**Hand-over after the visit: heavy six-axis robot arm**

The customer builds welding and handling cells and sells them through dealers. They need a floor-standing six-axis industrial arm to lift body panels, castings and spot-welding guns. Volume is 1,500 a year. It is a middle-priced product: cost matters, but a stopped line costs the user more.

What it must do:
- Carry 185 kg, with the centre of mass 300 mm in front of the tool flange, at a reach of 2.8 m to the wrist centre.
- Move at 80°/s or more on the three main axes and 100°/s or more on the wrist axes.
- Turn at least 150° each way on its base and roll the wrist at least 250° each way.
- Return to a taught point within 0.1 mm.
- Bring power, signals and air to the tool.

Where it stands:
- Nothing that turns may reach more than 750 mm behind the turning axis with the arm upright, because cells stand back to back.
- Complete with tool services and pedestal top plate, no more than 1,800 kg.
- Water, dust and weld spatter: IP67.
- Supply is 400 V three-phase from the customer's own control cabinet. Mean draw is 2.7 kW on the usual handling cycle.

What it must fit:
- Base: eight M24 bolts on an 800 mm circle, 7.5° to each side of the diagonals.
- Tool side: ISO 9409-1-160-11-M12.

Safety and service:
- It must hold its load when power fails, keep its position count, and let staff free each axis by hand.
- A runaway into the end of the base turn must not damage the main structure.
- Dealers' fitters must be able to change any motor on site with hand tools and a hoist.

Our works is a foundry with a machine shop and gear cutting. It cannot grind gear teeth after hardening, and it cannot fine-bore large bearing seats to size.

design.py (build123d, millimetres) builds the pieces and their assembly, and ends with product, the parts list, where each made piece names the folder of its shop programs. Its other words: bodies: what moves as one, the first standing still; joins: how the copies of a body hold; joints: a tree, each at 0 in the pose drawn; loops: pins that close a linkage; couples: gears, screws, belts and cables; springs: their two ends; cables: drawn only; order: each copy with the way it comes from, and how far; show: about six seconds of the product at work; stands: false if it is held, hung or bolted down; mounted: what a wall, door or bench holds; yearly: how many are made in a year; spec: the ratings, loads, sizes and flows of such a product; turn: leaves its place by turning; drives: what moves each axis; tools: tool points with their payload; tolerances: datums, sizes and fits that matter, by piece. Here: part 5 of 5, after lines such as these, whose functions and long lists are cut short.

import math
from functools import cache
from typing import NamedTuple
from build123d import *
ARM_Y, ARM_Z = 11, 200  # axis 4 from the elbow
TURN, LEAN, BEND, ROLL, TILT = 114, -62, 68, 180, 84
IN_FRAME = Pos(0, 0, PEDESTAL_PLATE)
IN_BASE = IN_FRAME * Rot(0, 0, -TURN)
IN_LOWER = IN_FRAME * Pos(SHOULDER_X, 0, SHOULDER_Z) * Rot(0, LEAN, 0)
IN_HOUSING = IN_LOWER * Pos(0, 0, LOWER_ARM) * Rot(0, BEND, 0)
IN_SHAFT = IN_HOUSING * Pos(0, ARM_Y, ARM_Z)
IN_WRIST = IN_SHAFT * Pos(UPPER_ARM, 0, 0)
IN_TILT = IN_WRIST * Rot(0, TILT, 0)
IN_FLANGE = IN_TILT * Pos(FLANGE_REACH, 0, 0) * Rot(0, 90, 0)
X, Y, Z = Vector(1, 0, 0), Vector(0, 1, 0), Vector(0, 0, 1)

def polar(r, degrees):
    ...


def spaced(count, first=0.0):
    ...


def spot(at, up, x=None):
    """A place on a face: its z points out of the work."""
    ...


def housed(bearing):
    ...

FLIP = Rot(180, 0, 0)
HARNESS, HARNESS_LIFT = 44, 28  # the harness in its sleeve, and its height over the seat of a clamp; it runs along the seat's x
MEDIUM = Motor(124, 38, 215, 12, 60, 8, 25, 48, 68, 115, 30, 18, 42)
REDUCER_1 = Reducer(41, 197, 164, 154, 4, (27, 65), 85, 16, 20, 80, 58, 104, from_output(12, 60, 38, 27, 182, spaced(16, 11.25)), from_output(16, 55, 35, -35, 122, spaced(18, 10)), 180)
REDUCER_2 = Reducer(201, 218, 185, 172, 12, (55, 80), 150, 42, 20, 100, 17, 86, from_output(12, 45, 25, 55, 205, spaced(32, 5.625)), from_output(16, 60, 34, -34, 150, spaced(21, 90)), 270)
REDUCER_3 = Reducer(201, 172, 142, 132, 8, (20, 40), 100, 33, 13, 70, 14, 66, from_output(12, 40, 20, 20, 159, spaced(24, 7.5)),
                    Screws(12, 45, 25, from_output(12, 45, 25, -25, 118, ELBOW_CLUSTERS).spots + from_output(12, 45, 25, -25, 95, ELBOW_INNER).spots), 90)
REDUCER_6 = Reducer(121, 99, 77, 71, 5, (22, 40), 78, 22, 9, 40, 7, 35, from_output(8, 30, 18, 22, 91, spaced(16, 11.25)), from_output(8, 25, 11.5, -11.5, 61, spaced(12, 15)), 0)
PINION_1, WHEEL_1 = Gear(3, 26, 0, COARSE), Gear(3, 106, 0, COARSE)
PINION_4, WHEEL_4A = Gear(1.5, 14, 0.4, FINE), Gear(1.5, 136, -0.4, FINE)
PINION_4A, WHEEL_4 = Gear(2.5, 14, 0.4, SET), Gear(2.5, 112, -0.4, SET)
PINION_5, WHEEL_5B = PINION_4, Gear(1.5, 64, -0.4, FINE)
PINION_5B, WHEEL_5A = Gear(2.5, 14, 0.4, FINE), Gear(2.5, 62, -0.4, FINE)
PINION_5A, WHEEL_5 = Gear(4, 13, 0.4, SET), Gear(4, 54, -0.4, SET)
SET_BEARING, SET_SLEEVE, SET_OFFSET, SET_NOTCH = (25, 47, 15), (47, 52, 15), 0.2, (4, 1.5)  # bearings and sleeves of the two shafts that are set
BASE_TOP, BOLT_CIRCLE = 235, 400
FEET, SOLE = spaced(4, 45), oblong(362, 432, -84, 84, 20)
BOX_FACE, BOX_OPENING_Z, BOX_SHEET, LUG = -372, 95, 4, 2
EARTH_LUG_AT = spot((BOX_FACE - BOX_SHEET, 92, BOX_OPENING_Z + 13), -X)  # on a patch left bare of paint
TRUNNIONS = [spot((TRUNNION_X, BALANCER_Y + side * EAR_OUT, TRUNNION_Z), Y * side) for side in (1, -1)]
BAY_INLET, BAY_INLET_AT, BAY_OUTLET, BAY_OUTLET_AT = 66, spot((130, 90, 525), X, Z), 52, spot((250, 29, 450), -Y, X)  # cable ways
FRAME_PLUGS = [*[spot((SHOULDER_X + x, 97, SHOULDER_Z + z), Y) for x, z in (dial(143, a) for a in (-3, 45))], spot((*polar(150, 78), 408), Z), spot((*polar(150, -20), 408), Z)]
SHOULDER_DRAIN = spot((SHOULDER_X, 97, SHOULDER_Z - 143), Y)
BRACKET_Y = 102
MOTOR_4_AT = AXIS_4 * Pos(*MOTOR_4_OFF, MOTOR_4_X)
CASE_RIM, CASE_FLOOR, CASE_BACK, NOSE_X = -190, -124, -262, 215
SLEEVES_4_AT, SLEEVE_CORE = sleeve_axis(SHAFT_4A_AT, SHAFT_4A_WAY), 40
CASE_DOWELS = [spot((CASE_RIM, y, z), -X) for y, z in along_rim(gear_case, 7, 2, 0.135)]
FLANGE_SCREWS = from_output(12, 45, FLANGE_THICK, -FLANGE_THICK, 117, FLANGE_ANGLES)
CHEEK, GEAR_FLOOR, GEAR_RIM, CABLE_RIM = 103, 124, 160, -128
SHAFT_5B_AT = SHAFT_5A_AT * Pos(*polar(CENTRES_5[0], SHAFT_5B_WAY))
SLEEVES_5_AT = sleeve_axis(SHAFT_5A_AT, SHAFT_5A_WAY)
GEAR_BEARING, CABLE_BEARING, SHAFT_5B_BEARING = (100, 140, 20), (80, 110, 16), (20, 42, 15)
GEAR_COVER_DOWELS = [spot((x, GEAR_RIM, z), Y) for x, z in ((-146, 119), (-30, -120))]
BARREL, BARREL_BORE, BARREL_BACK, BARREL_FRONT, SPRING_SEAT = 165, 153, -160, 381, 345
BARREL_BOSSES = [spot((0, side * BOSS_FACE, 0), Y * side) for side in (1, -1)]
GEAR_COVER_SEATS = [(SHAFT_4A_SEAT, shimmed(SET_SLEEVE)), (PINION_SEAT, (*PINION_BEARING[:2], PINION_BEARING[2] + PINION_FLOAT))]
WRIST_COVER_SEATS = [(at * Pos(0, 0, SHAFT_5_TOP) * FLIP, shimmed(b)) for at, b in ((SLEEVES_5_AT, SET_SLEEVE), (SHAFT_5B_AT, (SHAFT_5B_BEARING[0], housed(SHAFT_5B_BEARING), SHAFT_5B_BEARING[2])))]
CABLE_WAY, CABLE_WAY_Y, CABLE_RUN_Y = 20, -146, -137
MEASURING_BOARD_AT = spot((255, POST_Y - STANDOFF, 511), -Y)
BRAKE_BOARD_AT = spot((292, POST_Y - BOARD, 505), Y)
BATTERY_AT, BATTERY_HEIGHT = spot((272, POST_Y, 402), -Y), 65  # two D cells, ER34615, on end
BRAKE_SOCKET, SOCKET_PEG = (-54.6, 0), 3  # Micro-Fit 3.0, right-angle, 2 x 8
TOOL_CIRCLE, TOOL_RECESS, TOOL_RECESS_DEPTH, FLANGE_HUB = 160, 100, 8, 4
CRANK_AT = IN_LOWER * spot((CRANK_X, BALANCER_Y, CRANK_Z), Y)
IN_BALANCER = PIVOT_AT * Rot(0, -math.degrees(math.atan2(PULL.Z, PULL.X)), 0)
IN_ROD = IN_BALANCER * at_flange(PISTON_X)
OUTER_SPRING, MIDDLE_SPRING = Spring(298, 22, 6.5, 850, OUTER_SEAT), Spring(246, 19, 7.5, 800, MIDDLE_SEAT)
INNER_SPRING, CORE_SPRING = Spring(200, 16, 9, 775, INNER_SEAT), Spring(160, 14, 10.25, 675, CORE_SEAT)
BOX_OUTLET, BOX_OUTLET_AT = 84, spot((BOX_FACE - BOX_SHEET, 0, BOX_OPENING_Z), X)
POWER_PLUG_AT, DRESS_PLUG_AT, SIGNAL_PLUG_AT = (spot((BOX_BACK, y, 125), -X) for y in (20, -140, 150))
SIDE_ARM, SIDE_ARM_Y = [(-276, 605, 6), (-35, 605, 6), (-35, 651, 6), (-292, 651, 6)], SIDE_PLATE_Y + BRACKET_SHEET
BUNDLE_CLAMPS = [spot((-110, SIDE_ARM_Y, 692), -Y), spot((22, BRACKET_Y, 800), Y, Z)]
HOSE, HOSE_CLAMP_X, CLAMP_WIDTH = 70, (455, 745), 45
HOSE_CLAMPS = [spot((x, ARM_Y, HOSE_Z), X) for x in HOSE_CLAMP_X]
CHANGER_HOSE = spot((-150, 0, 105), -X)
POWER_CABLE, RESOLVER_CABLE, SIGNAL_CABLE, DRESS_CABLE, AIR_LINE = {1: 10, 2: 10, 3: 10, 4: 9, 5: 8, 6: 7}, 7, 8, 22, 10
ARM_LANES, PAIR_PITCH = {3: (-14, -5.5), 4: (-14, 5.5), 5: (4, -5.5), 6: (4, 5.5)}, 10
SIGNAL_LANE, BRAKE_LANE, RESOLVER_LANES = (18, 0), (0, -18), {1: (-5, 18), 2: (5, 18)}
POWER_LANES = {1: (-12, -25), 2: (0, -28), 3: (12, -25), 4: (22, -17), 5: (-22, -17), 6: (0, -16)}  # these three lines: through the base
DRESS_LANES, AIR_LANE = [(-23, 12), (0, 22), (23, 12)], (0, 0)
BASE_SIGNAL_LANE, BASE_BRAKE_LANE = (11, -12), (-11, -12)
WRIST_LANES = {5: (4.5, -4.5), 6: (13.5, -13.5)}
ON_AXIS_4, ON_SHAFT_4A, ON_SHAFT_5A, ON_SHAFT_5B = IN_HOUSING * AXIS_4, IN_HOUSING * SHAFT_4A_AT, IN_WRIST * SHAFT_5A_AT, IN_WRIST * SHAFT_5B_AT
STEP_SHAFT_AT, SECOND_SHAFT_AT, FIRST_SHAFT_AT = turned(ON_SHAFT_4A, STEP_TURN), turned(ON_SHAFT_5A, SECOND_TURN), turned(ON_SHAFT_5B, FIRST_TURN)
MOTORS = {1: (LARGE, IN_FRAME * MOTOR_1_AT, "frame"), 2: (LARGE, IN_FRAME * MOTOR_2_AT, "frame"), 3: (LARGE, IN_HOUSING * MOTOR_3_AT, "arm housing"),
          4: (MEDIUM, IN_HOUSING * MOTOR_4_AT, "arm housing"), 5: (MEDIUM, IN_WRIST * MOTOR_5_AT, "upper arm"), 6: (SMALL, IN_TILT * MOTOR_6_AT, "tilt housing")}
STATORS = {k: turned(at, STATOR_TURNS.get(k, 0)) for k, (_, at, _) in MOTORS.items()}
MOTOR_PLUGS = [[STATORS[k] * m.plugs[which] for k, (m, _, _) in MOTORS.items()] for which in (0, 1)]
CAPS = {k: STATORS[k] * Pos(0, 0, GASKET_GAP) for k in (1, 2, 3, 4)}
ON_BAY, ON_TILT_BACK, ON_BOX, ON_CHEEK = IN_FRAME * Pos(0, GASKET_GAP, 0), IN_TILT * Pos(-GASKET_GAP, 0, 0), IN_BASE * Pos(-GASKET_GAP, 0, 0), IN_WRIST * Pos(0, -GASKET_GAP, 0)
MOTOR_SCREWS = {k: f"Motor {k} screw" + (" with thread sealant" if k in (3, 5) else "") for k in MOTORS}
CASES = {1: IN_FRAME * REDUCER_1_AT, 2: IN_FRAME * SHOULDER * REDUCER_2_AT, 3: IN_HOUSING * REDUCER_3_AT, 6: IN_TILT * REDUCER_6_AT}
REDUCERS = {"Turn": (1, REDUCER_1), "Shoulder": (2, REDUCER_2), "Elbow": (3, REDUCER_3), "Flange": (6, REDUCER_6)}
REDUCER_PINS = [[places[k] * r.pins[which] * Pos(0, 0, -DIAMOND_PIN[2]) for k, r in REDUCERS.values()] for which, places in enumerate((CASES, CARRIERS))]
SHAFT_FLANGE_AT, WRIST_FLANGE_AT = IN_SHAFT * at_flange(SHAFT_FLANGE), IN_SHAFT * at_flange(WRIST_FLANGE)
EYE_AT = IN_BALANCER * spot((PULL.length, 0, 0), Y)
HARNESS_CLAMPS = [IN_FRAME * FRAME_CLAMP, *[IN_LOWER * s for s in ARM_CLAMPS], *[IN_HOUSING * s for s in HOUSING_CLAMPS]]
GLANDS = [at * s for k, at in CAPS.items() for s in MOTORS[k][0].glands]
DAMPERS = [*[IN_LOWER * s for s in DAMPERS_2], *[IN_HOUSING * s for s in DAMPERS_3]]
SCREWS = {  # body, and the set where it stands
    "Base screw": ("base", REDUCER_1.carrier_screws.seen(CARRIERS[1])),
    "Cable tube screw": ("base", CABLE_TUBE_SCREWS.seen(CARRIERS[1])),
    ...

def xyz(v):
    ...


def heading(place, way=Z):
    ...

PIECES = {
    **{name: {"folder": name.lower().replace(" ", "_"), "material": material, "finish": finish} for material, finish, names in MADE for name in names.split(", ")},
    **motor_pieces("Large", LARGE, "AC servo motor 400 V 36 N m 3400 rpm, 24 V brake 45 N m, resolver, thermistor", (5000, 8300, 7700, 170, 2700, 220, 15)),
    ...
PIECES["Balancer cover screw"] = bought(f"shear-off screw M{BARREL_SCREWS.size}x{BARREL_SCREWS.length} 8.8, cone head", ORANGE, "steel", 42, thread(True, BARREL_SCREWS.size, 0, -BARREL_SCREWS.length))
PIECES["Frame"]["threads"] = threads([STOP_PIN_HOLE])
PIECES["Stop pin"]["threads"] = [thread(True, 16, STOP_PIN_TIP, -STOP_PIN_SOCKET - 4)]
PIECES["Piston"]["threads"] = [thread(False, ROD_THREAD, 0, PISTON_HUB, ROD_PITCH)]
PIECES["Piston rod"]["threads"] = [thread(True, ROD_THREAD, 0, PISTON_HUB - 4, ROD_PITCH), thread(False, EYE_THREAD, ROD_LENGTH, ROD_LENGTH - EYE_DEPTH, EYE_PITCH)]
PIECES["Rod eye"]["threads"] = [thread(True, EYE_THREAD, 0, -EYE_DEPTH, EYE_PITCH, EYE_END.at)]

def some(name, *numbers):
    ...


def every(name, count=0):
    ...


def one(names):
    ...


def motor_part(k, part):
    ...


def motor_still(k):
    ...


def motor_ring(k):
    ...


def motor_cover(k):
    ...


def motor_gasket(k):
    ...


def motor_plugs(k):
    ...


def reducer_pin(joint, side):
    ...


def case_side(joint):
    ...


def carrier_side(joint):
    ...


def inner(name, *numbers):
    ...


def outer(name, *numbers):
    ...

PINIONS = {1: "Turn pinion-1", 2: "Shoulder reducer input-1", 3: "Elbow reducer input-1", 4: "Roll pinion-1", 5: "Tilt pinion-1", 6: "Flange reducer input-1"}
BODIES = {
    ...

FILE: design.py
    "arm housing": one("Arm housing, Gear cover, Front seal, Rear seal, Elbow O-ring, Shelf, Junction box, Valve island, Valve box, Rod holder, Hose rod, Hose sleeve") + case_side("Elbow") + some("Case pin", 3)
    + outer("Front") + outer("Rear") + outer("Step", 1, 2) + outer("Pinion") + some("Eccentric sleeve", 1, 2) + some("Sleeve shim", 1) + some("Harness clamp", 4, 5)
    + some("Damper", 3, 4) + one("Gear cover dowel, Gear cover pin") + every("Short spacer", 2) + every("Long spacer", 2) + every("Hose clamp", 2) + some("Oil plug", 5, 6, 7, 8),
    "upper arm": one("Arm shaft, Roll wheel, Roll wheel key, Shaft nut, Cable funnel, Extender, Arm cover, Cable channel, Long window cover, Short window cover")
    + one("Wrist housing, Wrist gear cover, Wrist cable cover, Wrist gasket, Wrist seal, Wrist cap, Tilt seal, Support seal, First shim") + some("Eccentric sleeve", 3, 4) + some("Sleeve shim", 2)
    + inner("Front") + inner("Rear") + outer("Tilt") + outer("Support") + outer("Second", 1, 2) + outer("First", 1, 2) + every("Flange dowel", 2) + one("Wrist dowel, Wrist pin") + every("Wrist damper", 2) + some("Oil plug", 9, 10),
    "tilt housing": one("Tilt housing, Tilt gasket, Tilt cover, Tilt wheel, Gear trunnion, Tilt wheel pin, Support trunnion, Support shim, Flange O-ring") + inner("Tilt") + inner("Support") + case_side("Flange") + some("Case pin", 4),
    "flange": one("Tool flange, Tool changer") + carrier_side("Flange") + some("Carrier pin", 4),
    "balancer": one("Balancer housing, Balancer cover, Balancer lid, Guide tube, Guide ring, Outer spring, Middle spring, Inner spring, Core spring") + every("Trunnion bush", 2),
    "rod": one("Piston, Piston rod, Rod eye") + outer("Eye"),
    "centre wheel": one("Centre wheel, Turn reducer input"),
    "step shaft": one("Roll step shaft, Roll step wheel, Roll step key") + inner("Step", 1, 2),
    "second shaft": one("Tilt second shaft, Tilt second wheel, Tilt second key") + inner("Second", 1, 2),
    "first shaft": one("Tilt first shaft, Tilt first wheel, Tilt first key") + inner("First", 1, 2),
    **{f"rotor {k}": motor_part(k, "rotor") + [PINIONS[k]] + (inner("Pinion") if k == 4 else []) for k in MOTORS},
}
for k, (_, _, body) in MOTORS.items():
    BODIES[body] += motor_still(k) + motor_ring(k) + motor_plugs(k) + (motor_cover(k) + motor_gasket(k) + some("Gland", 2 * k - 1, 2 * k) if k in CAPS else [])
for name, (body, _) in SCREWS.items():
    BODIES[body] += every(name)

PRESSED = [
    *[(PINIONS[k], motor_part(k, "rotor")[0]) for k in MOTORS],
    *[(c, motor_part(k, "socket")[0]) for k in MOTORS for c in motor_plugs(k)],
    *[(f"{a}-1", f"{b}-1") for a, b in (
        ("Tube seal", "Frame"), ("Inlet seal", "Frame"), ("Outlet seal", "Frame"), ("Box seal", "Connector box"), ("Front seal", "Arm housing"), ("Rear seal", "Gear cover"),
        ("Tilt seal", "Wrist housing"), ("Support seal", "Wrist housing"), ("Wrist cap", "Wrist housing"), ("Guide tube", "Balancer cover"), ("Guide ring", "Balancer housing"),
        ("Roll wheel", "Arm shaft"), ("Roll step wheel", "Roll step shaft"), ("Tilt first wheel", "Tilt first shaft"), ("Tilt second wheel", "Tilt second shaft"), ("Tilt wheel pin", "Tilt housing"),
        ("Front bearing inner ring", "Arm shaft"), ("Rear bearing inner ring", "Arm shaft"), ("Tilt bearing inner ring", "Gear trunnion"), ("Support bearing inner ring", "Support trunnion"),
        ("Pinion bearing inner ring", "Roll pinion"), ("Eye bearing outer ring", "Rod eye"), ("Crank pin", "Lower arm"), ("Base dowel", "Pedestal plate"), ("Base pin", "Pedestal plate"))],
    *[(c, f"{shaft}-1") for name, shaft in (("Step", "Roll step shaft"), ("Second", "Tilt second shaft"), ("First", "Tilt first shaft")) for c in inner(name, 1, 2)],
    *[(c, "Arm housing-1") for name in ("Front", "Rear") for c in outer(name)], *[(c, "Wrist housing-1") for name in ("Tilt", "Support", "First") for c in outer(name)],
    (*outer("First", 2), "Wrist gear cover-1"), *[(c, "Balancer housing-1") for c in every("Trunnion bush", 2)],
    *[(*reducer_pin(joint, side), f"{joint} reducer {side.lower()}-1") for joint in REDUCERS for side in ("Case", "Carrier")],
    *[(c, "Arm housing-1") for c in one("Gear cover dowel, Gear cover pin")], *[(c, "Wrist housing-1") for c in one("Wrist dowel, Wrist pin")], ("Flange dowel-1", "Arm shaft-1"), ("Flange dowel-2", "Extender-1"),
]
JOINS = [
    *[[a, b, "press"] for a, b in PRESSED],
    *[[*one(pair), "weld"] for pair in ("Connector box, Box lid", "Box frame, Box lid", "Box frame, Connector box")],
    # liquid flange sealant on the screwed faces that hold oil or keep water out, not a bond
    *[[*one(pair), "glue"] for pair in ("Gear cover, Arm housing", "Wrist gear cover, Wrist housing", "Gear trunnion, Tilt housing", "Support trunnion, Tilt housing", "Connector box, Base", "Wrist seal, Wrist cable cover")],
    # thread lock on threads that could turn, not a bond
    *[[*one(pair), "glue"] for pair in ("Piston, Piston rod", "Rod eye, Piston rod", "Stop pin, Frame", "Shaft nut, Arm shaft", "Crank nut, Crank pin")],
    *[[c, seat, "glue"] for c, seat in zip(every("Eccentric sleeve", 4), one("Arm housing, Gear cover, Wrist housing, Wrist gear cover"))],
    *[["Hose sleeve-1", c, "clamp"] for c in every("Hose clamp", 2)], [*one("Edge guard, Lower arm"), "clamp"],
    *[[c, "Board cover-1", "snap"] for c in every("Button boot", 6)],
    *[[c, "Side arm-1", "tie"] for c in every("Strap", 2)],
]


def hinge(name, on, moves, place, way=Z, span=None, **more):
    return {"name": name, "type": "hinge", "on": on, "moves": moves, "at": xyz(place.position), "axis": heading(place, way), **({"range": list(span)} if span else {}), **more}


JOINTS = [
    hinge("turn", "base", "frame", CASES[1], Z, (-170 - TURN, 170 - TURN)),
    hinge("shoulder", "frame", "lower arm", CASES[2], Z, (-65 - LEAN, 85 - LEAN), after={"elbow": -60 - BEND}),  # it leans fully forward with the upper arm raised
    hinge("elbow", "lower arm", "arm housing", CASES[3], Z, (-180 - BEND, 70 - BEND), after={"shoulder": 10 - LEAN}),  # it bends over backward with the lower arm upright
    hinge("roll", "arm housing", "upper arm", ON_AXIS_4, Z, (-300 - ROLL, 300 - ROLL)),
    hinge("tilt", "upper arm", "tilt housing", IN_WRIST, Y, (-120 - TILT, 120 - TILT)),
    hinge("flange", "tilt housing", "flange", CASES[6], Z, (-360, 360)),
    hinge("balancer swing", "frame", "balancer", IN_BALANCER, Y, (-43, 2)),
    {"name": "balancer stroke", "type": "slide", "on": "balancer", "moves": "rod", "at": xyz(IN_ROD.position), "axis": heading(IN_ROD), "range": [-185, 80]},
    hinge("centre wheel", "frame", "centre wheel", CASES[1]),
    hinge("step shaft", "arm housing", "step shaft", ON_SHAFT_4A * Pos(0, 0, CASE_FLOOR)),
    hinge("second shaft", "upper arm", "second shaft", ON_SHAFT_5A * Pos(0, 0, GEAR_FLOOR)),
    hinge("first shaft", "upper arm", "first shaft", ON_SHAFT_5B * Pos(0, 0, GEAR_FLOOR)),
    *[hinge(f"rotor {k}", body, f"rotor {k}", at) for k, (_, at, body) in MOTORS.items()],
]


def geared(follows, drive, pinion, wheel, between, hand=-1):
    return {"follows": follows, "drive": drive, "ratio": hand * wheel.teeth / pinion.teeth, "between": one(between)}


def reduced(follows, drive, ratio, joint):
    return {"follows": follows, "drive": drive, "ratio": ratio, "between": one(f"{joint} reducer input, {joint} reducer crank"), "unit": True}


COUPLES = [
    reduced("centre wheel", "turn", -REDUCER_1.ratio, "Turn"),
    geared("rotor 1", "centre wheel", PINION_1, WHEEL_1, "Turn pinion, Centre wheel"),
    reduced("rotor 2", "shoulder", REDUCER_2.ratio, "Shoulder"),
    reduced("rotor 3", "elbow", -REDUCER_3.ratio, "Elbow"),
    geared("step shaft", "roll", PINION_4A, WHEEL_4, "Roll step shaft, Roll wheel"),
    geared("rotor 4", "step shaft", PINION_4, WHEEL_4A, "Roll pinion, Roll step wheel"),
    geared("second shaft", "tilt", PINION_5A, WHEEL_5, "Tilt second shaft, Tilt wheel"),
    geared("first shaft", "second shaft", PINION_5B, WHEEL_5A, "Tilt first shaft, Tilt second wheel"),
    geared("rotor 5", "first shaft", PINION_5, WHEEL_5B, "Tilt pinion, Tilt first wheel", 1),
    reduced("rotor 6", "flange", REDUCER_6.ratio, "Flange"),
]
RATINGS = {"turn": (5400, 13500, 100), "shoulder": (6100, 15300, 90), "elbow": (5400, 12200, 90), "roll": (1206, 2400, 170), "tilt": (1206, 2400, 120), "flange": (600, 1500, 190)}
DRIVES = [{"joint": joint, "by": motor_part(k, "stator") + motor_part(k, "rotor"), "rated": rated, "peak": peak, "speed": speed, "brake": True} for k, (joint, (rated, peak, speed)) in enumerate(RATINGS.items(), 1)]


# ---------------------------------------------------------------- order of assembly
def put(names, place=None, way=Z, travel=0):
    names = [n if n.startswith("@") or n[-1].isdigit() else n + "-1" for n in names.split(", ")] if isinstance(names, str) else names
    return {"put": names, **({"from": heading(place, way), "travel": travel} if place is not None else {})}


def group(name, *steps_):
    return {"group": name, "steps": list(steps_)}


def screw_in(name, first=0, last=None, travel=0):
    s = SCREWS[name][1]
    return put(every(name)[first:last], s.spots[first], Z, travel or s.length + 4)


def flange_screws(name):
    """They come in from the side, four at a time."""
    return [{"put": every(name)[4 * k : 4 * k + 4], "path": [heading(IN_SHAFT, -X * (FLANGE_SCREWS.length + 2)), heading(SHAFT_FLANGE_AT, Vector(*polar(90, a)))]} for k, a in enumerate(spaced(4, 45))]


def anchors(name, lift):
    return [{"put": some(name, 2 * k + 1, 2 * k + 2), "path": [[0, 0, lift], heading(IN_BASE, Vector(*polar(600, a)))]} for k, a in enumerate(FEET)]


def each(name, places, numbers=None, travel=14):
    return [put(some(name, n), at, Z, travel) for n, at in zip(numbers or range(1, 99), places)]


def bearing(name, n=1):
    return inner(name, n) + outer(name, n)


def reducer(joint, *more):
    """The unit, and the two pins that are pressed into it."""
    pins = [put(reducer_pin(joint, side), places[list(REDUCERS).index(joint)], Z, 30 if side == "Carrier" else 110) for side, places in zip(("Case", "Carrier"), REDUCER_PINS)]
    return [put(case_side(joint) + carrier_side(joint) + list(more)), *pins]


def fit_motor(k, travel):
    """The pinion is pressed in on the bench, against the shaft's rear end; the motor then goes on with it and its O-ring."""
    motor = group(f"motor {k}", put(motor_still(k) + motor_part(k, "rotor")), put(motor_ring(k), STATORS[k], -Z, 30), put([PINIONS[k]], STATORS[k], -Z, 40))
    return [motor, put(f"@motor {k}", STATORS[k], Z, travel), screw_in(MOTOR_SCREWS[k])]


def plug_in(k):
    """Cap and glands belong to the harness, and sit on its leads behind the plugs."""
    plugs = put(motor_plugs(k), STATORS[k], Z, 14)
    if k not in CAPS:
        return [plugs]
    cap = group(f"cap {k}", put(motor_cover(k)), put(some("Gland", 2 * k - 1, 2 * k), GLANDS[2 * k - 1], Z, 12))
    return [put(motor_gasket(k), STATORS[k], Z, 30), plugs, cap, put(f"@cap {k}", STATORS[k], Z, 36), screw_in(f"Cap {k} screw")]


def clamp_harness(n, name, first=0):
    """The one at the elbow goes in under the edge of the top mouth."""
    at = HARNESS_CLAMPS[n - 1]
    clamp = {"put": some("Harness clamp", n), "path": [heading(at, Z * 5), heading(at, X * 70), heading(at, Z * 140)]} if n == 3 else put(some("Harness clamp", n), at, Z, 10)
    return [clamp, screw_in(f"{name} clamp screw with thread lock", first, first + 2)]


def keyed_shaft(name, place, way):
    return group(name, put(f"{name} shaft"), put(f"{name} key", place, X, 12), put(f"{name} wheel", place, way, 50))


# Taper bearings come apart: each cup is pressed into its seat and each cone onto its shaft. A step puts both at once
TURNTABLE = group(
    "turntable", *reducer("Turn", "Turn reducer input-1"), put("Centre wheel", IN_FRAME, Z, 20), screw_in("Centre wheel screw"), put("Turn O-ring", IN_FRAME, Z, 80),
    group("frame", put("Frame"), put("Tube seal", IN_FRAME, -Z, 130), put("Stop pin", IN_FRAME, -Z, 80)), put("@frame", IN_FRAME, Z, 170), screw_in("Turn reducer screw"),
    put("Tube O-ring, Port O-ring", IN_FRAME, -Z, 20), put("Cable tube", IN_FRAME, -Z, 220), screw_in("Cable tube screw"), put("Base", IN_FRAME, -Z, 70), screw_in("Base screw"))
BOX = group("box", put("Connector box"), put("Box frame", IN_BASE, -X, 10), put("Box lid", IN_BASE, Z, 195), put("Box seal", IN_BASE, X, 14))
PLUG_PLATE = group("plug plate", put("Connector plate"), put("Power plug, Dress plug, Signal plug", IN_BASE, -X, 30), screw_in("Power plug screw"), screw_in("Signal plug screw"))
# The jack screws hold the rod out until the crank pin is in; then they come out, and the lid goes on.
BALANCER = group(
    "balancer", put("Balancer housing"), put("Guide ring", IN_BALANCER, X, 45), *each("Trunnion bush", [IN_BALANCER * s for s in BARREL_BOSSES], travel=30),
    *[put(f"{name} spring", IN_BALANCER, -X, 560) for name in ("Outer", "Middle", "Inner", "Core")],
    group("piston", put("Piston rod"), put("Piston", IN_BALANCER, -X, 50)), put("@piston", IN_BALANCER, -X, 810),
    group("balancer cover", put("Balancer cover"), put("Guide tube", IN_BALANCER, X, 40)), put("@balancer cover", IN_BALANCER, -X, 340), screw_in("Balancer cover screw"),
    group("rod eye", put("Rod eye"), put(bearing("Eye"), EYE_AT, Z, 35)), put("@rod eye", IN_BALANCER, X, 45))
# The shaft nut sets the bearings of axis 4 while the roll wheel is still hot.
ARM_HOUSING = group(
    "arm housing", put("Arm housing"), *each("Damper", DAMPERS[2:], (3, 4)), put(some("Oil plug", 5, 6), IN_HOUSING, Y, 18),
    group("elbow reducer", *reducer("Elbow"), put("Elbow O-ring", IN_HOUSING, Y, 130)), put("@elbow reducer", IN_HOUSING, -Y, 170), screw_in("Elbow reducer screw"), *fit_motor(3, 450),
    put(bearing("Front"), IN_HOUSING, X, 60), put("Front seal", IN_HOUSING, X, 25), put("Arm shaft", IN_HOUSING, X, 490),
    put(bearing("Rear"), IN_HOUSING, -X, 175), put("Eccentric sleeve-1", IN_HOUSING, -X, 90), put(bearing("Step"), IN_HOUSING, -X, 90),
    {"put": one("Roll wheel key"), "path": [heading(IN_HOUSING, Y * 12), heading(IN_HOUSING, -X * 140)]},
    put("Roll wheel", IN_HOUSING, -X, 145), put("Shaft nut", IN_HOUSING, -X, 100),
    keyed_shaft("Roll step", STEP_SHAFT_AT, -Z), put("@Roll step", IN_HOUSING, -X, 160), put(bearing("Step", 2), IN_HOUSING, -X, 55), *fit_motor(4, 140), put(bearing("Pinion"), IN_HOUSING, -X, 20),
    put(one("Gear cover dowel, Gear cover pin"), IN_HOUSING, -X, 16),
    group("gear cover", put("Gear cover"), put("Rear seal", IN_HOUSING, X, 70), put("Sleeve shim-1", IN_HOUSING, X, 50), put("Eccentric sleeve-2", IN_HOUSING, X, 50), put(some("Oil plug", 7, 8), IN_HOUSING, -X, 18)),
    put("@gear cover", IN_HOUSING, -X, 80), screw_in("Gear cover screw"), put("Cable funnel", IN_HOUSING, -X, 30), screw_in("Funnel screw with thread lock"))
TILT_HOUSING = group(
    "tilt housing", put("Tilt housing"),
    group("flange drive", *reducer("Flange"), put("Flange O-ring", CASES[6], Z, 100), *fit_motor(6, 40)), put("@flange drive", IN_TILT, X, 250), screw_in("Flange reducer screw"),
    put("Tool flange", IN_TILT, X, 16), screw_in("Tool flange screw"))
WRIST = group(
    "wrist", put("Wrist housing"), put("Wrist cap", IN_WRIST, -X, 22), put(every("Wrist damper", 2), IN_WRIST, X, 14), put("Tilt seal", IN_WRIST, Y, 65), put("Support seal", IN_WRIST, -Y, 35),
    put(bearing("Tilt"), IN_WRIST, Y, 55), put(bearing("Support"), IN_WRIST, -Y, 26), put("Eccentric sleeve-3", IN_WRIST, Y, 55), put(bearing("Second"), IN_WRIST, Y, 55), put(bearing("First"), IN_WRIST, Y, 55),
    TILT_HOUSING, put("@tilt housing", IN_WRIST, X, 280), put("Gear trunnion", IN_WRIST, Y, 70), put("Tilt wheel", IN_WRIST, Y, 40), put("Tilt wheel pin", IN_WRIST, Y, 82), screw_in("Tilt wheel screw"),
    put("Support shim", IN_WRIST, -Y, 10), put("Support trunnion", IN_WRIST, -Y, 45), screw_in("Support screw"),
    keyed_shaft("Tilt first", FIRST_SHAFT_AT, -Z), put("@Tilt first", IN_WRIST, Y, 55), keyed_shaft("Tilt second", SECOND_SHAFT_AT, Z), put("@Tilt second", IN_WRIST, Y, 85), *fit_motor(5, 280),
    put(bearing("Second", 2), IN_WRIST, Y, 20), put(bearing("First", 2), IN_WRIST, Y, 20), put(one("Wrist dowel, Wrist pin"), IN_WRIST, Y, 14),
    group("wrist gear cover", put("Wrist gear cover"), put("First shim-1, Sleeve shim-2", IN_WRIST, -Y, 35), put("Eccentric sleeve-4", IN_WRIST, -Y, 35)),
    put("@wrist gear cover", IN_WRIST, Y, 40), screw_in("Wrist gear cover screw"), put(some("Oil plug", 9, 10), IN_WRIST, Y, 18))
BOARDS = group(
    "boards", put("Board cover"), put(every("Button boot", 6), IN_FRAME, Y, 14), put("Brake board", IN_FRAME, -Y, 12), screw_in("Brake board screw with thread lock"), put("Battery", IN_FRAME, -Y, 12), screw_in("Battery screw with nylon patch"),
    put(every("Board standoff", 4), IN_FRAME, -Y, 14), put("Measuring board", IN_FRAME, -Y, 12), screw_in("Measuring board screw with thread lock"), put(every("Guard standoff", 2), IN_FRAME, Y, 10), put("Button guard", IN_FRAME, Y, 10), screw_in("Guard screw with thread lock"))
SHELF = group(
    "shelf", put("Shelf"), put("Valve box", IN_HOUSING, -Z, 45), screw_in("Valve box screw with thread lock"), put("Rod holder", IN_HOUSING, -Z, 45), screw_in("Rod holder screw with thread lock"), put("Hose rod", IN_HOUSING, X, 95),
    put("Hose clamp-1", IN_HOUSING, X, 340), put("Hose sleeve", IN_HOUSING, X, 300), put("Hose clamp-2", IN_HOUSING, X, 50), screw_in("Hose rod screw"),
    put("Junction box", IN_HOUSING, Z, 10), screw_in("Junction box screw with thread lock"), put("Valve island", IN_HOUSING, Z, 10), screw_in("Valve island screw"))
ORDER = [
    put("Pedestal plate"), put("Base dowel, Base pin", IN_FRAME, Z, 25), TURNTABLE, put("@turntable", IN_FRAME, Z, 30), *anchors("Anchor washer", 10), *anchors("Anchor bolt", 104), put("Drain plug", IN_BASE, X, 14),
    BOX, put("@box", IN_BASE, -X, 20), screw_in("Box screw with thread lock", travel=220), put("Earth lug", IN_BASE, -X, 200), screw_in("Earth screw with nylon patch", travel=220),
    *each("Oil plug", [*FRAME_PLUGS, SHOULDER_DRAIN], (1, 2, 3, 4, 11), 18), *fit_motor(1, 120),
    group("shoulder reducer", *reducer("Shoulder"), put("Shoulder O-ring", IN_FRAME, Y, 240)), put("@shoulder reducer", IN_FRAME, -Y, 300), screw_in("Shoulder reducer screw"), *fit_motor(2, 160),
    # the harness is drawn in through base and frame
    put("Box gasket", IN_BASE, -X, 10), PLUG_PLATE, put("@plug plate", IN_BASE, -X, 40), screw_in("Plate screw with thread sealant"), *plug_in(1), *plug_in(2),
    group("lower arm", put("Lower arm"), *each("Damper", DAMPERS[:2]), put("Edge guard", IN_LOWER, Z, 30)), put("@lower arm", IN_FRAME, -Y, 340), screw_in("Shoulder screw"),
    BALANCER, put("@balancer", IN_BALANCER, -X, 800), *each("Trunnion pin", TRUNNIONS, travel=80), screw_in("Trunnion screw", 0, 3), screw_in("Trunnion screw", 3),
    put("Crank pin", IN_FRAME, -Y, 100), put("Crank sleeve", IN_FRAME, Y, 42), put("Crank washer", IN_FRAME, Y, 16), put("Crank nut", IN_FRAME, Y, 12), put("Balancer lid", IN_BALANCER, -X, 10), screw_in("Lid screw with thread lock"),
    ARM_HOUSING, put("@arm housing", IN_FRAME, Y, 120), screw_in("Elbow screw", travel=190),
    put("Flange dowel-1", IN_SHAFT, X, 20), put("Extender", IN_SHAFT, X, 20), *flange_screws("Extender screw"), put("Flange dowel-2", IN_SHAFT, X, 20), WRIST, put("@wrist", IN_SHAFT, X, 20), *flange_screws("Wrist screw"),
    # the harness is drawn on through both arms, clamped and plugged in
    put("Harness bracket", IN_FRAME, -Y, 20), screw_in("Harness bracket screw with thread lock"),
    *clamp_harness(1, "Frame"), *clamp_harness(2, "Arm"), *clamp_harness(3, "Arm", 2), *clamp_harness(4, "Housing"), *clamp_harness(5, "Housing", 2), *[step for k in (3, 4, 5, 6) for step in plug_in(k)],
    put("Inlet seal", IN_FRAME, X, 20), put("Outlet seal", IN_FRAME, Y, 16), put("Board gasket", IN_FRAME, Y, 20), BOARDS, put("@boards", IN_FRAME, Y, 45), screw_in("Board cover screw"),
    put("Tilt gasket", IN_TILT, -X, 16), put("Tilt cover", IN_TILT, -X, 16), screw_in("Tilt cover screw"), put("Arm cover", IN_SHAFT, -Y, 55), screw_in("Arm cover screw"), put("Cable channel", IN_SHAFT, -Y, 30), screw_in("Channel screw"),
    put("Wrist gasket", IN_SHAFT, -Y, 30), group("wrist cable cover", put("Wrist cable cover"), put("Wrist seal", IN_SHAFT, Y, 25)), put("@wrist cable cover", IN_SHAFT, -Y, 50), screw_in("Wrist cable cover screw"),
    put("Long window cover, Short window cover", IN_SHAFT, Y, 10), screw_in("Window screw with thread lock"),
    # the dress pack
    group("side plate", put("Side plate"), put("Side arm", IN_FRAME, Y, 10), screw_in("Side arm screw with thread lock"), put("Strap-1", IN_FRAME, X, 150), put("Strap-2", IN_FRAME, X, 60)),
    put("@side plate", IN_FRAME, -Y, 90), screw_in("Side plate screw with thread lock"), put("Cable bracket", IN_FRAME, Y, 70), screw_in("Bracket screw with thread lock"),
    *each("Bundle clamp", BUNDLE_CLAMPS), screw_in("Bundle clamp screw with thread lock", 0, 2), screw_in("Bundle clamp screw with thread lock", 2),
    put(every("Short spacer", 2) + every("Long spacer", 2), IN_HOUSING, Z, 20), SHELF, put("@shelf", IN_HOUSING, Z, 130), screw_in("Rear shelf screw"), screw_in("Front shelf screw"),
    put("Tool changer", IN_FLANGE, Z, 12), screw_in("Changer screw"),
]


# ---------------------------------------------------------------- cables
def run(body, place, across, *points):
    """A stretch that several cables share; they lie side by side along across."""
    return [(body, (place * Pos(*p)).position, Vector(heading(place, across))) for p in points]


def lane(stretch, a=0.0, b=0.0):
    """One cable's points in a stretch: a along across, b square to it."""
    points = []
    for k, (body, at, across) in enumerate(stretch):
        ahead = (stretch[min(k + 1, len(stretch) - 1)][1] - stretch[max(k - 1, 0)][1]).normalized()
        side = ahead.cross(across).normalized()
        points.append((body, at + side.cross(ahead) * a + side * b))
    return points


def leaving(body, place, *distances):
    """Points on the z of a terminal."""
    return [(body, (place * Pos(0, 0, z)).position) for z in distances]


def cable(d, finish, points):
    ways = [(b[1] - a[1]).normalized() for a, b in zip(points, points[1:])]
    return {"d": d, "finish": finish, "through": [[body, xyz(at), xyz((u + v).normalized())] for (body, at), u, v in zip(points, ways[:1] + ways, ways + ways[-1:])]}


def clamped(body, n, across=Y):
    return run(body, HARNESS_CLAMPS[n - 1] * Pos(0, 0, HARNESS_LIFT), across, (-22, 0, 0), (0, 0, 0), (22, 0, 0))


# Axis 1 twists the cables between the box's insert and the bay's, axis 4 between the clamp under the gear case and the wrist's insert.
THROUGH_BASE = (run("base", IN_BASE * BOX_OUTLET_AT, X, (0, 0, -35), (0, 0, 0), (0, 0, 20)) + run("base", IN_BASE, Y, (-290, 0, BOX_OPENING_Z), (-120, 0, 100), (-32, 0, 132), (0, 0, 215), (0, 0, 300))
                + run("frame", IN_BASE, Y, (0, 0, 425)))
INTO_BAY = run("frame", IN_FRAME, Vector(1, -1, 0.6), (8, 36, 484)) + run("frame", IN_FRAME, Z, (52, 82, 522)) + run("frame", IN_FRAME * BAY_INLET_AT, X, (0, 0, -25), (0, 0, 0), (0, 0, 20))
FROM_BAY = (run("frame", IN_FRAME, Z, (246, 68, 456)) + run("frame", IN_FRAME * BAY_OUTLET_AT, X, (0, 0, -10), (0, 0, 4), (0, 0, 45)) + clamped("frame", 1, -Y) + run("frame", IN_FRAME, X, (254, -185, 452), (262, -240, 520)))
# Between its clamps the harness runs through axis 2, and along axis 3 to a free loop outside the lower arm, so that neither joint pulls it.
IN_SLEEVE = (run("frame", IN_FRAME, X, (268, -246, 580), (280, -232, 665), (288, -208, 745)) + clamped("lower arm", 2, -Y)
             + run("lower arm", IN_LOWER, X, (25, -190, 230), (60, -200, 400), (70, -220, 620), (50, -250, 870)) + clamped("lower arm", 3, -Y) + run("lower arm", IN_LOWER, X, (30, -335, 1120))
             + run("arm housing", IN_HOUSING, X, (-15, -402, 150), (20, -410, 290)) + run("arm housing", IN_HOUSING, Vector(1, 0, -1), (120, -398, 385), (225, -290, 395)) + run("arm housing", IN_HOUSING, X, (205, -130, 365))
             + clamped("arm housing", 4, -Y))
TO_ELBOW = FROM_BAY + IN_SLEEVE + run("arm housing", IN_HOUSING, X, (168, 80, 350), (172, 145, 312), (178, 180, 235), (178, 190, 150))
TO_FUNNEL = (run("arm housing", IN_HOUSING, X, (160, 205, 65)) + run("arm housing", IN_HOUSING, Y, (70, 235, 5), (-40, 245, 12)) + clamped("arm housing", 5, -Y) + run("arm housing", IN_HOUSING, Y, (-230, 232, 20), (-330, 160, 50))
             + run("arm housing", IN_HOUSING, Vector(0, 1, 1), (-395, 60, 135), (-350, ARM_Y, ARM_Z))
             + run("upper arm", IN_SHAFT, Z, (-255, 0, 0), (0, 0, 0), (400, 0, 0), (490, -42, 0), (538, -100, 0), (590, -135, 0), *[(x, CABLE_RUN_Y, 0) for x in (640, 900, 935, 960, 980)]))
# The dress lines slide in the lower arm, where their bends hold the 200 that axis 2 draws out.
DRESS_WAY = (run("frame", IN_FRAME, X, (4, 50, 500), (18, 122, 620), (22, BRACKET_Y + 34, 760), (22, BRACKET_Y + 34, 830)) + run("frame", IN_FRAME, Vector(1, -1, 0), (-30, 85, 905), (-200, -40, 886), (-350, -190, 886), (-425, -330, 902))
             + run("frame", IN_FRAME, Y, (-425, -415, 830), (-345, -424, 725), (-160, SIDE_ARM_Y - 34, 692), (-60, SIDE_ARM_Y - 34, 692), (100, -410, 722), (200, -365, 800))
             + run("lower arm", IN_LOWER, Y, (45, -300, 190), (165, -285, 340), (-55, -285, 530), (80, -292, 700), (-75, -290, 870), (-85, -300, 1010), (-60, -350, 1105)))
RESOLVER_PITCH, SOCKET_HEIGHT = 21, 9
RESOLVER_SOCKETS = [((k - 2.5) * RESOLVER_PITCH, -46) for k in range(6)]
SIGNAL_SOCKET, BATTERY_SOCKET = (-40, 46), (45, 46)


def from_plug(at, x, a, b):
    return leaving("base", ON_BOX * at * Pos(x, 0) * FLIP, 22, 45) + lane(THROUGH_BASE, a, b)


def socket(at, *distances):
    return leaving("frame", ON_BAY * MEASURING_BOARD_AT * Pos(*at), *distances)


def service_loop(y, *angles):
    """Spare length in the bay, which lets its cover come 150 out with the boards plugged in."""
    return [("frame", (IN_FRAME * Pos(325 + x, y, 520 + z)).position) for x, z in (polar(42, a) for a in angles)]


def to_motor(k, which):
    """The way from the board bay to motor k, for its power cable (0) or its resolver cable (1)."""
    body, a = MOTORS[k][2], 12 * which - 6
    plug = MOTOR_PLUGS[which][k - 1] * spot((0, 0, 10), Y if k == 6 else -Y)
    end = leaving(body, GLANDS[2 * k - 2 + which], 60, 20, -5) + leaving(body, plug, 8) if k in CAPS else leaving(body, plug, 28, 8)
    if k == 1:
        return lane(run("frame", IN_FRAME, X, (52, 150, 545), (48, 250, 610)), a) + end
    if k == 2:
        return lane(run("frame", IN_FRAME, Z, (72, 170, 480), (130, 290, 445), (255, 385, 500)), a) + end
    trunk = lane(TO_ELBOW, ARM_LANES[k][0] + PAIR_PITCH * which, ARM_LANES[k][1])
    if k == 3:
        return trunk + lane(run(body, IN_HOUSING, Y, (215, 165, 70), (195, 148, 15)), a) + end
    if k == 4:
        return trunk + lane(run(body, IN_HOUSING, Y, (215, 245, 70), (185, 274, 5)), a) + end
    arm = trunk + lane(TO_FUNNEL, WRIST_LANES[k][which])
    if k == 5:
        return arm + end
    cheek = run("upper arm", IN_WRIST, Z, (-350, -156, 0), (-260, -158, 0), (-130, -158, 0), (-36, -158, 0), (0, -124, 0)) + run(body, IN_WRIST, Z, (0, -92, 0))
    return arm + lane(cheek, -a) + lane(run(body, IN_TILT, Z, (-16, -62, 0), (-45, -57, 0), (-76, -57, 0), (-100, -36, 0)), -a) + end


def power_cable(k):
    bay = lane(INTO_BAY, *ARM_LANES[k]) + leaving("frame", IN_FRAME * Pos(205, 82, 500 + 4 * k), 0) if k > 2 else lane(INTO_BAY, 12 * k - 18, 14)[:1]
    return cable(POWER_CABLE[k], "#d8641e rubber", from_plug(POWER_PLUG_AT, 14 * k - 49, *POWER_LANES[k]) + bay + to_motor(k, 0))


def resolver_cable(k):
    start = socket(RESOLVER_SOCKETS[k - 1], SOCKET_HEIGHT, 24) + service_loop(50 + 7 * k, -60, 15, 90)
    bay = lane(INTO_BAY[2:], *RESOLVER_LANES[k])[::-1] if k < 3 else service_loop(50 + 7 * k, 165)
    return cable(RESOLVER_CABLE, "#d8641e rubber", start + bay + to_motor(k, 1))


def battery_lead(finish, a):
    start = leaving("frame", ON_BAY * BATTERY_AT * Pos(a, 0), BATTERY_HEIGHT, BATTERY_HEIGHT + 14)
    return cable(2, finish, start + lane(run("frame", IN_FRAME, X, (290, 72, 450), (300, 80, 530)), a) + socket((BATTERY_SOCKET[0] + a, BATTERY_SOCKET[1]), 24, SOCKET_HEIGHT))


def dress_cable(n, *end):
    a, b = polar(13.5, 120 * n + 90)
    return cable(DRESS_CABLE, "black rubber", from_plug(DRESS_PLUG_AT, 30 * n - 30, *DRESS_LANES[n]) + lane(DRESS_WAY, a, b) + lane(run("arm housing", IN_HOUSING, Vector(1, 1, 1), *end)))


def on_shelf(d, *points):
    return cable(d, "black rubber", lane(run("arm housing", IN_HOUSING, Y, *points)))


def on_changer(*points):
    return cable(16, "black rubber", lane(run("flange", IN_FLANGE, Y, *points)))


CABLES = [
    *[power_cable(k) for k in MOTORS], *[resolver_cable(k) for k in MOTORS], cable(HARNESS - 1, "black rubber", lane(IN_SLEEVE)),
    cable(SIGNAL_CABLE, "grey rubber", from_plug(SIGNAL_PLUG_AT, 0, *BASE_SIGNAL_LANE) + lane(INTO_BAY, *SIGNAL_LANE) + service_loop(100, -90, 0, 90)
          + leaving("frame", IN_FRAME * Pos(250, 72, 560), 0) + socket(SIGNAL_SOCKET, 32, SOCKET_HEIGHT)),
    cable(SIGNAL_CABLE, "grey rubber", from_plug(POWER_PLUG_AT, 46, *BASE_BRAKE_LANE) + lane(INTO_BAY, *BRAKE_LANE) + service_loop(50, -90, 0, 70)
          + lane(run("frame", IN_FRAME, Z, (220, 62, 555), (166, 96, 545), (160, 130, 520)) + run("frame", ON_BAY * BRAKE_BOARD_AT, Y, (-100, 0, 5.5), (BRAKE_SOCKET[0] - 10, 0, 5.5)))),
    cable(5, "#8fb52a rubber", leaving("base", ON_BOX * POWER_PLUG_AT * Pos(0, 12) * FLIP, 22, 45) + lane(run("base", IN_BASE, Z, (-470, 110, 135), (-410, 170, 115))) + leaving("base", IN_BASE * EARTH_LUG_AT * spot((0, 0, 3.5), X), 50, 24)),
    battery_lead("red rubber", -1.25), battery_lead("black rubber", 1.25),
    dress_cable(0, (-135, -405, 110), (-165, -400, 330), (-195, -310, 470), (-220, -180, 520), (-225, -110, 522), (-225, ARM_Y - 88, 522)),
    dress_cable(1, (-95, -405, 110), (-100, -400, 330), (-50, -300, 470), (0, -150, 502), (10, -70, 500), (10, ARM_Y - 46, 500)),
    dress_cable(2, (-65, -405, 110), (-45, -405, 340), (45, -310, 490), (180, -130, 545), (330, -15, 500), (410, -3, 470), (HOSE_CLAMP_X[0], -3, 470)),
    cable(AIR_LINE, "black rubber", from_plug(DRESS_PLUG_AT, 46, *AIR_LANE) + lane(DRESS_WAY, *polar(21, 30)) + lane(run("arm housing", IN_HOUSING, Y, (-115, -390, 110), (-135, -385, 310), (-165, -250, 385), (-150, -110, 392), (-90, -78, 392)))),
    on_shelf(AIR_LINE, (90, -78, 392), (130, -88, 392), (155, -138, 420), (125, -130, 485), (75, -80, 500), (70, ARM_Y - 46, 500)),
    on_shelf(22, (-163, 60, 535), (-110, 75, 540), (30, 90, 560), (220, 60, 575), (360, 26, 495), (HOSE_CLAMP_X[0], 24, 474)),
    on_shelf(16, (90, ARM_Y, 500), (140, ARM_Y, 505), (270, ARM_Y, 520), (380, ARM_Y, 462), (HOSE_CLAMP_X[0], ARM_Y, 450)),
    cable(HOSE, "black rubber", leaving("arm housing", IN_HOUSING * HOSE_CLAMPS[0], 0, 160, 335, 380) + lane(run("upper arm", IN_WRIST, Z, (-430, 140, 215), (-260, 320, 40), (-60, 450, -150)))
          + lane(run("flange", IN_FLANGE, Z, (-230, 500, 190), (-440, 380, 225), (-450, 150, 205))) + leaving("flange", IN_FLANGE * CHANGER_HOSE, 90, 0)),
    on_changer((60, -125, 100), (110, -175, 130), (150, -160, 260), (10, -110, 345), (-150, -50, 290), (-190, -30, 190), (-130, -20, 150)),
    on_changer((138, 0, 90), (190, -10, 130), (130, -40, 330), (-60, -30, 440), (-230, 10, 370), (-235, 20, 220), (-135, 20, 150)),
]


# ---------------------------------------------------------------- tolerances
def gear_seats(joint, way, *seats):
    """A gear case or its cover: the two dowel holes, which go in along way, and the seats of the gear shafts are held close, so that the shafts run true."""
    dowels, d, dowel_band, seat_band = joint
    holes = [(s * Pos(0, 0, 4 * way), d, dowel_band) for s in dowels] + [(at * Pos(0, 0, -4), bore, seat_band) for at, bore in seats]
    return {"general": "ISO 2768-mK", "features": [{"at": xyz(at.position), "d": bore, "size": "H7", "position": band} for at, bore, band in holes]}


CASE_JOINT, CHEEK_JOINT = (CASE_DOWELS, 8, 0.05, 0.05), (GEAR_COVER_DOWELS, 6, 0.04, 0.03)

TOLERANCES = {
    "Arm housing": gear_seats(CASE_JOINT, -1, (SLEEVES_4_AT * Pos(0, 0, CASE_FLOOR) * FLIP, SET_SLEEVE[1]), (MOTOR_4_AT, MEDIUM.pilot)),
    "Gear cover": gear_seats(CASE_JOINT, 1, *[(at, b[1]) for at, b in GEAR_COVER_SEATS]),
    "Wrist housing": gear_seats(CHEEK_JOINT, -1, (SLEEVES_5_AT * Pos(0, 0, GEAR_FLOOR), SET_SLEEVE[1]), (SHAFT_5B_AT * Pos(0, 0, GEAR_FLOOR), housed(SHAFT_5B_BEARING))),
    "Wrist gear cover": gear_seats(CHEEK_JOINT, 1, *[(at, b[1]) for at, b in WRIST_COVER_SEATS]),
}

product = {
    "name": "Six-axis heavy payload industrial robot arm",
    "yearly": 1500,
    "pieces": PIECES,
    "bodies": BODIES,
    "joins": JOINS,
    "joints": JOINTS,
    "loops": [{"between": ["rod", "lower arm"], "at": xyz(CRANK_AT.position), "axis": [0, 1, 0]}],
    "couples": COUPLES,
    "springs": [{"copy": f"{name} spring-1", "from": ["rod", xyz((IN_ROD * Pos(0, 0, s.seat)).position)], "to": ["balancer", xyz((IN_BALANCER * Pos(SPRING_SEAT, 0, 0)).position)]}
                for name, s in (("Outer", OUTER_SPRING), ("Middle", MIDDLE_SPRING), ("Inner", INNER_SPRING), ("Core", CORE_SPRING))],
    "drives": DRIVES,
    # Supplies, all from the controller's cabinet, whose two stop circuits cut the drives and let the brakes fall:
    # - six drive outputs, 400 V three-phase, some 55 A at peak for motors 1 to 3, 25 A for 4 and 5, 10 A for 6: power plug, one power cable to each motor's plug,
    #   with cores of 4 mm2 for motors 1 to 3, which draw 22 A at their rated torque, and 1.5 mm2 for the others;
    # - protective earth: power plug, earth lead to the lug on the base; each power cable earths its motor, and with it the link that carries it;
    # - brake supply, 24 V 4 A: power plug, 16-core brake cable to the brake board, and from its six outputs back by the same cable;
    #   in a power cut the loose battery that comes with the arm takes the cabinet's place at this plug;
    # - logic supply, 24 V 0.3 A, and the RS-485 line: signal plug, signal cable to the measuring board, one cable from there to each resolver and thermistor;
    # - battery, 7.2 V: its two leads to the measuring board, which takes from it only while the logic supply is off, and then pulses the resolvers and counts the turns on;
    # - tool power 24 V 10 A and bus: dress plug, three lines to the junction box, the valve island and the hose;
    # - air, 6 bar: dress plug, air line to the service unit, on to the valve island, and through the hose to the tool changer.
    # The splices behind the power plug, which lead the brake outputs into the brake pairs of the power cables, are not drawn
    "cables": CABLES,
    "tools": [{"on": "Tool flange-1", "at": xyz(IN_FLANGE.position), "payload_kg": 185}],
    "order": ORDER,
    "tolerances": TOLERANCES,
    "show": [
        {"move": {"turn": -45, "shoulder": 82, "elbow": -52, "tilt": -30}, "seconds": 1.5},
        {"move": {"shoulder": 100, "elbow": -48, "tilt": -52, "flange": 90}, "seconds": 0.8},
        {"move": {"turn": -145, "shoulder": 60, "elbow": -80, "roll": -180, "tilt": -130, "flange": -120}, "seconds": 1.9},
        {"move": {"turn": 0, "shoulder": 0, "elbow": 0, "roll": 0, "tilt": 0, "flange": 0}, "seconds": 2},
    ],
    "stands": False,
    "mounted": one("Pedestal plate"),
    # The watts are the mean draw on the ISO test cube; the cabinet is rated 20 A, and the motors' peaks are far higher
    "spec": {"grams": 1585000, "volts": 400, "watts": 2700, "ip": 67, "mates": [["Tool flange-1", f"PCD {TOOL_CIRCLE}"], ["Base-1", f"PCD {2 * BOLT_CIRCLE}"]]},
}
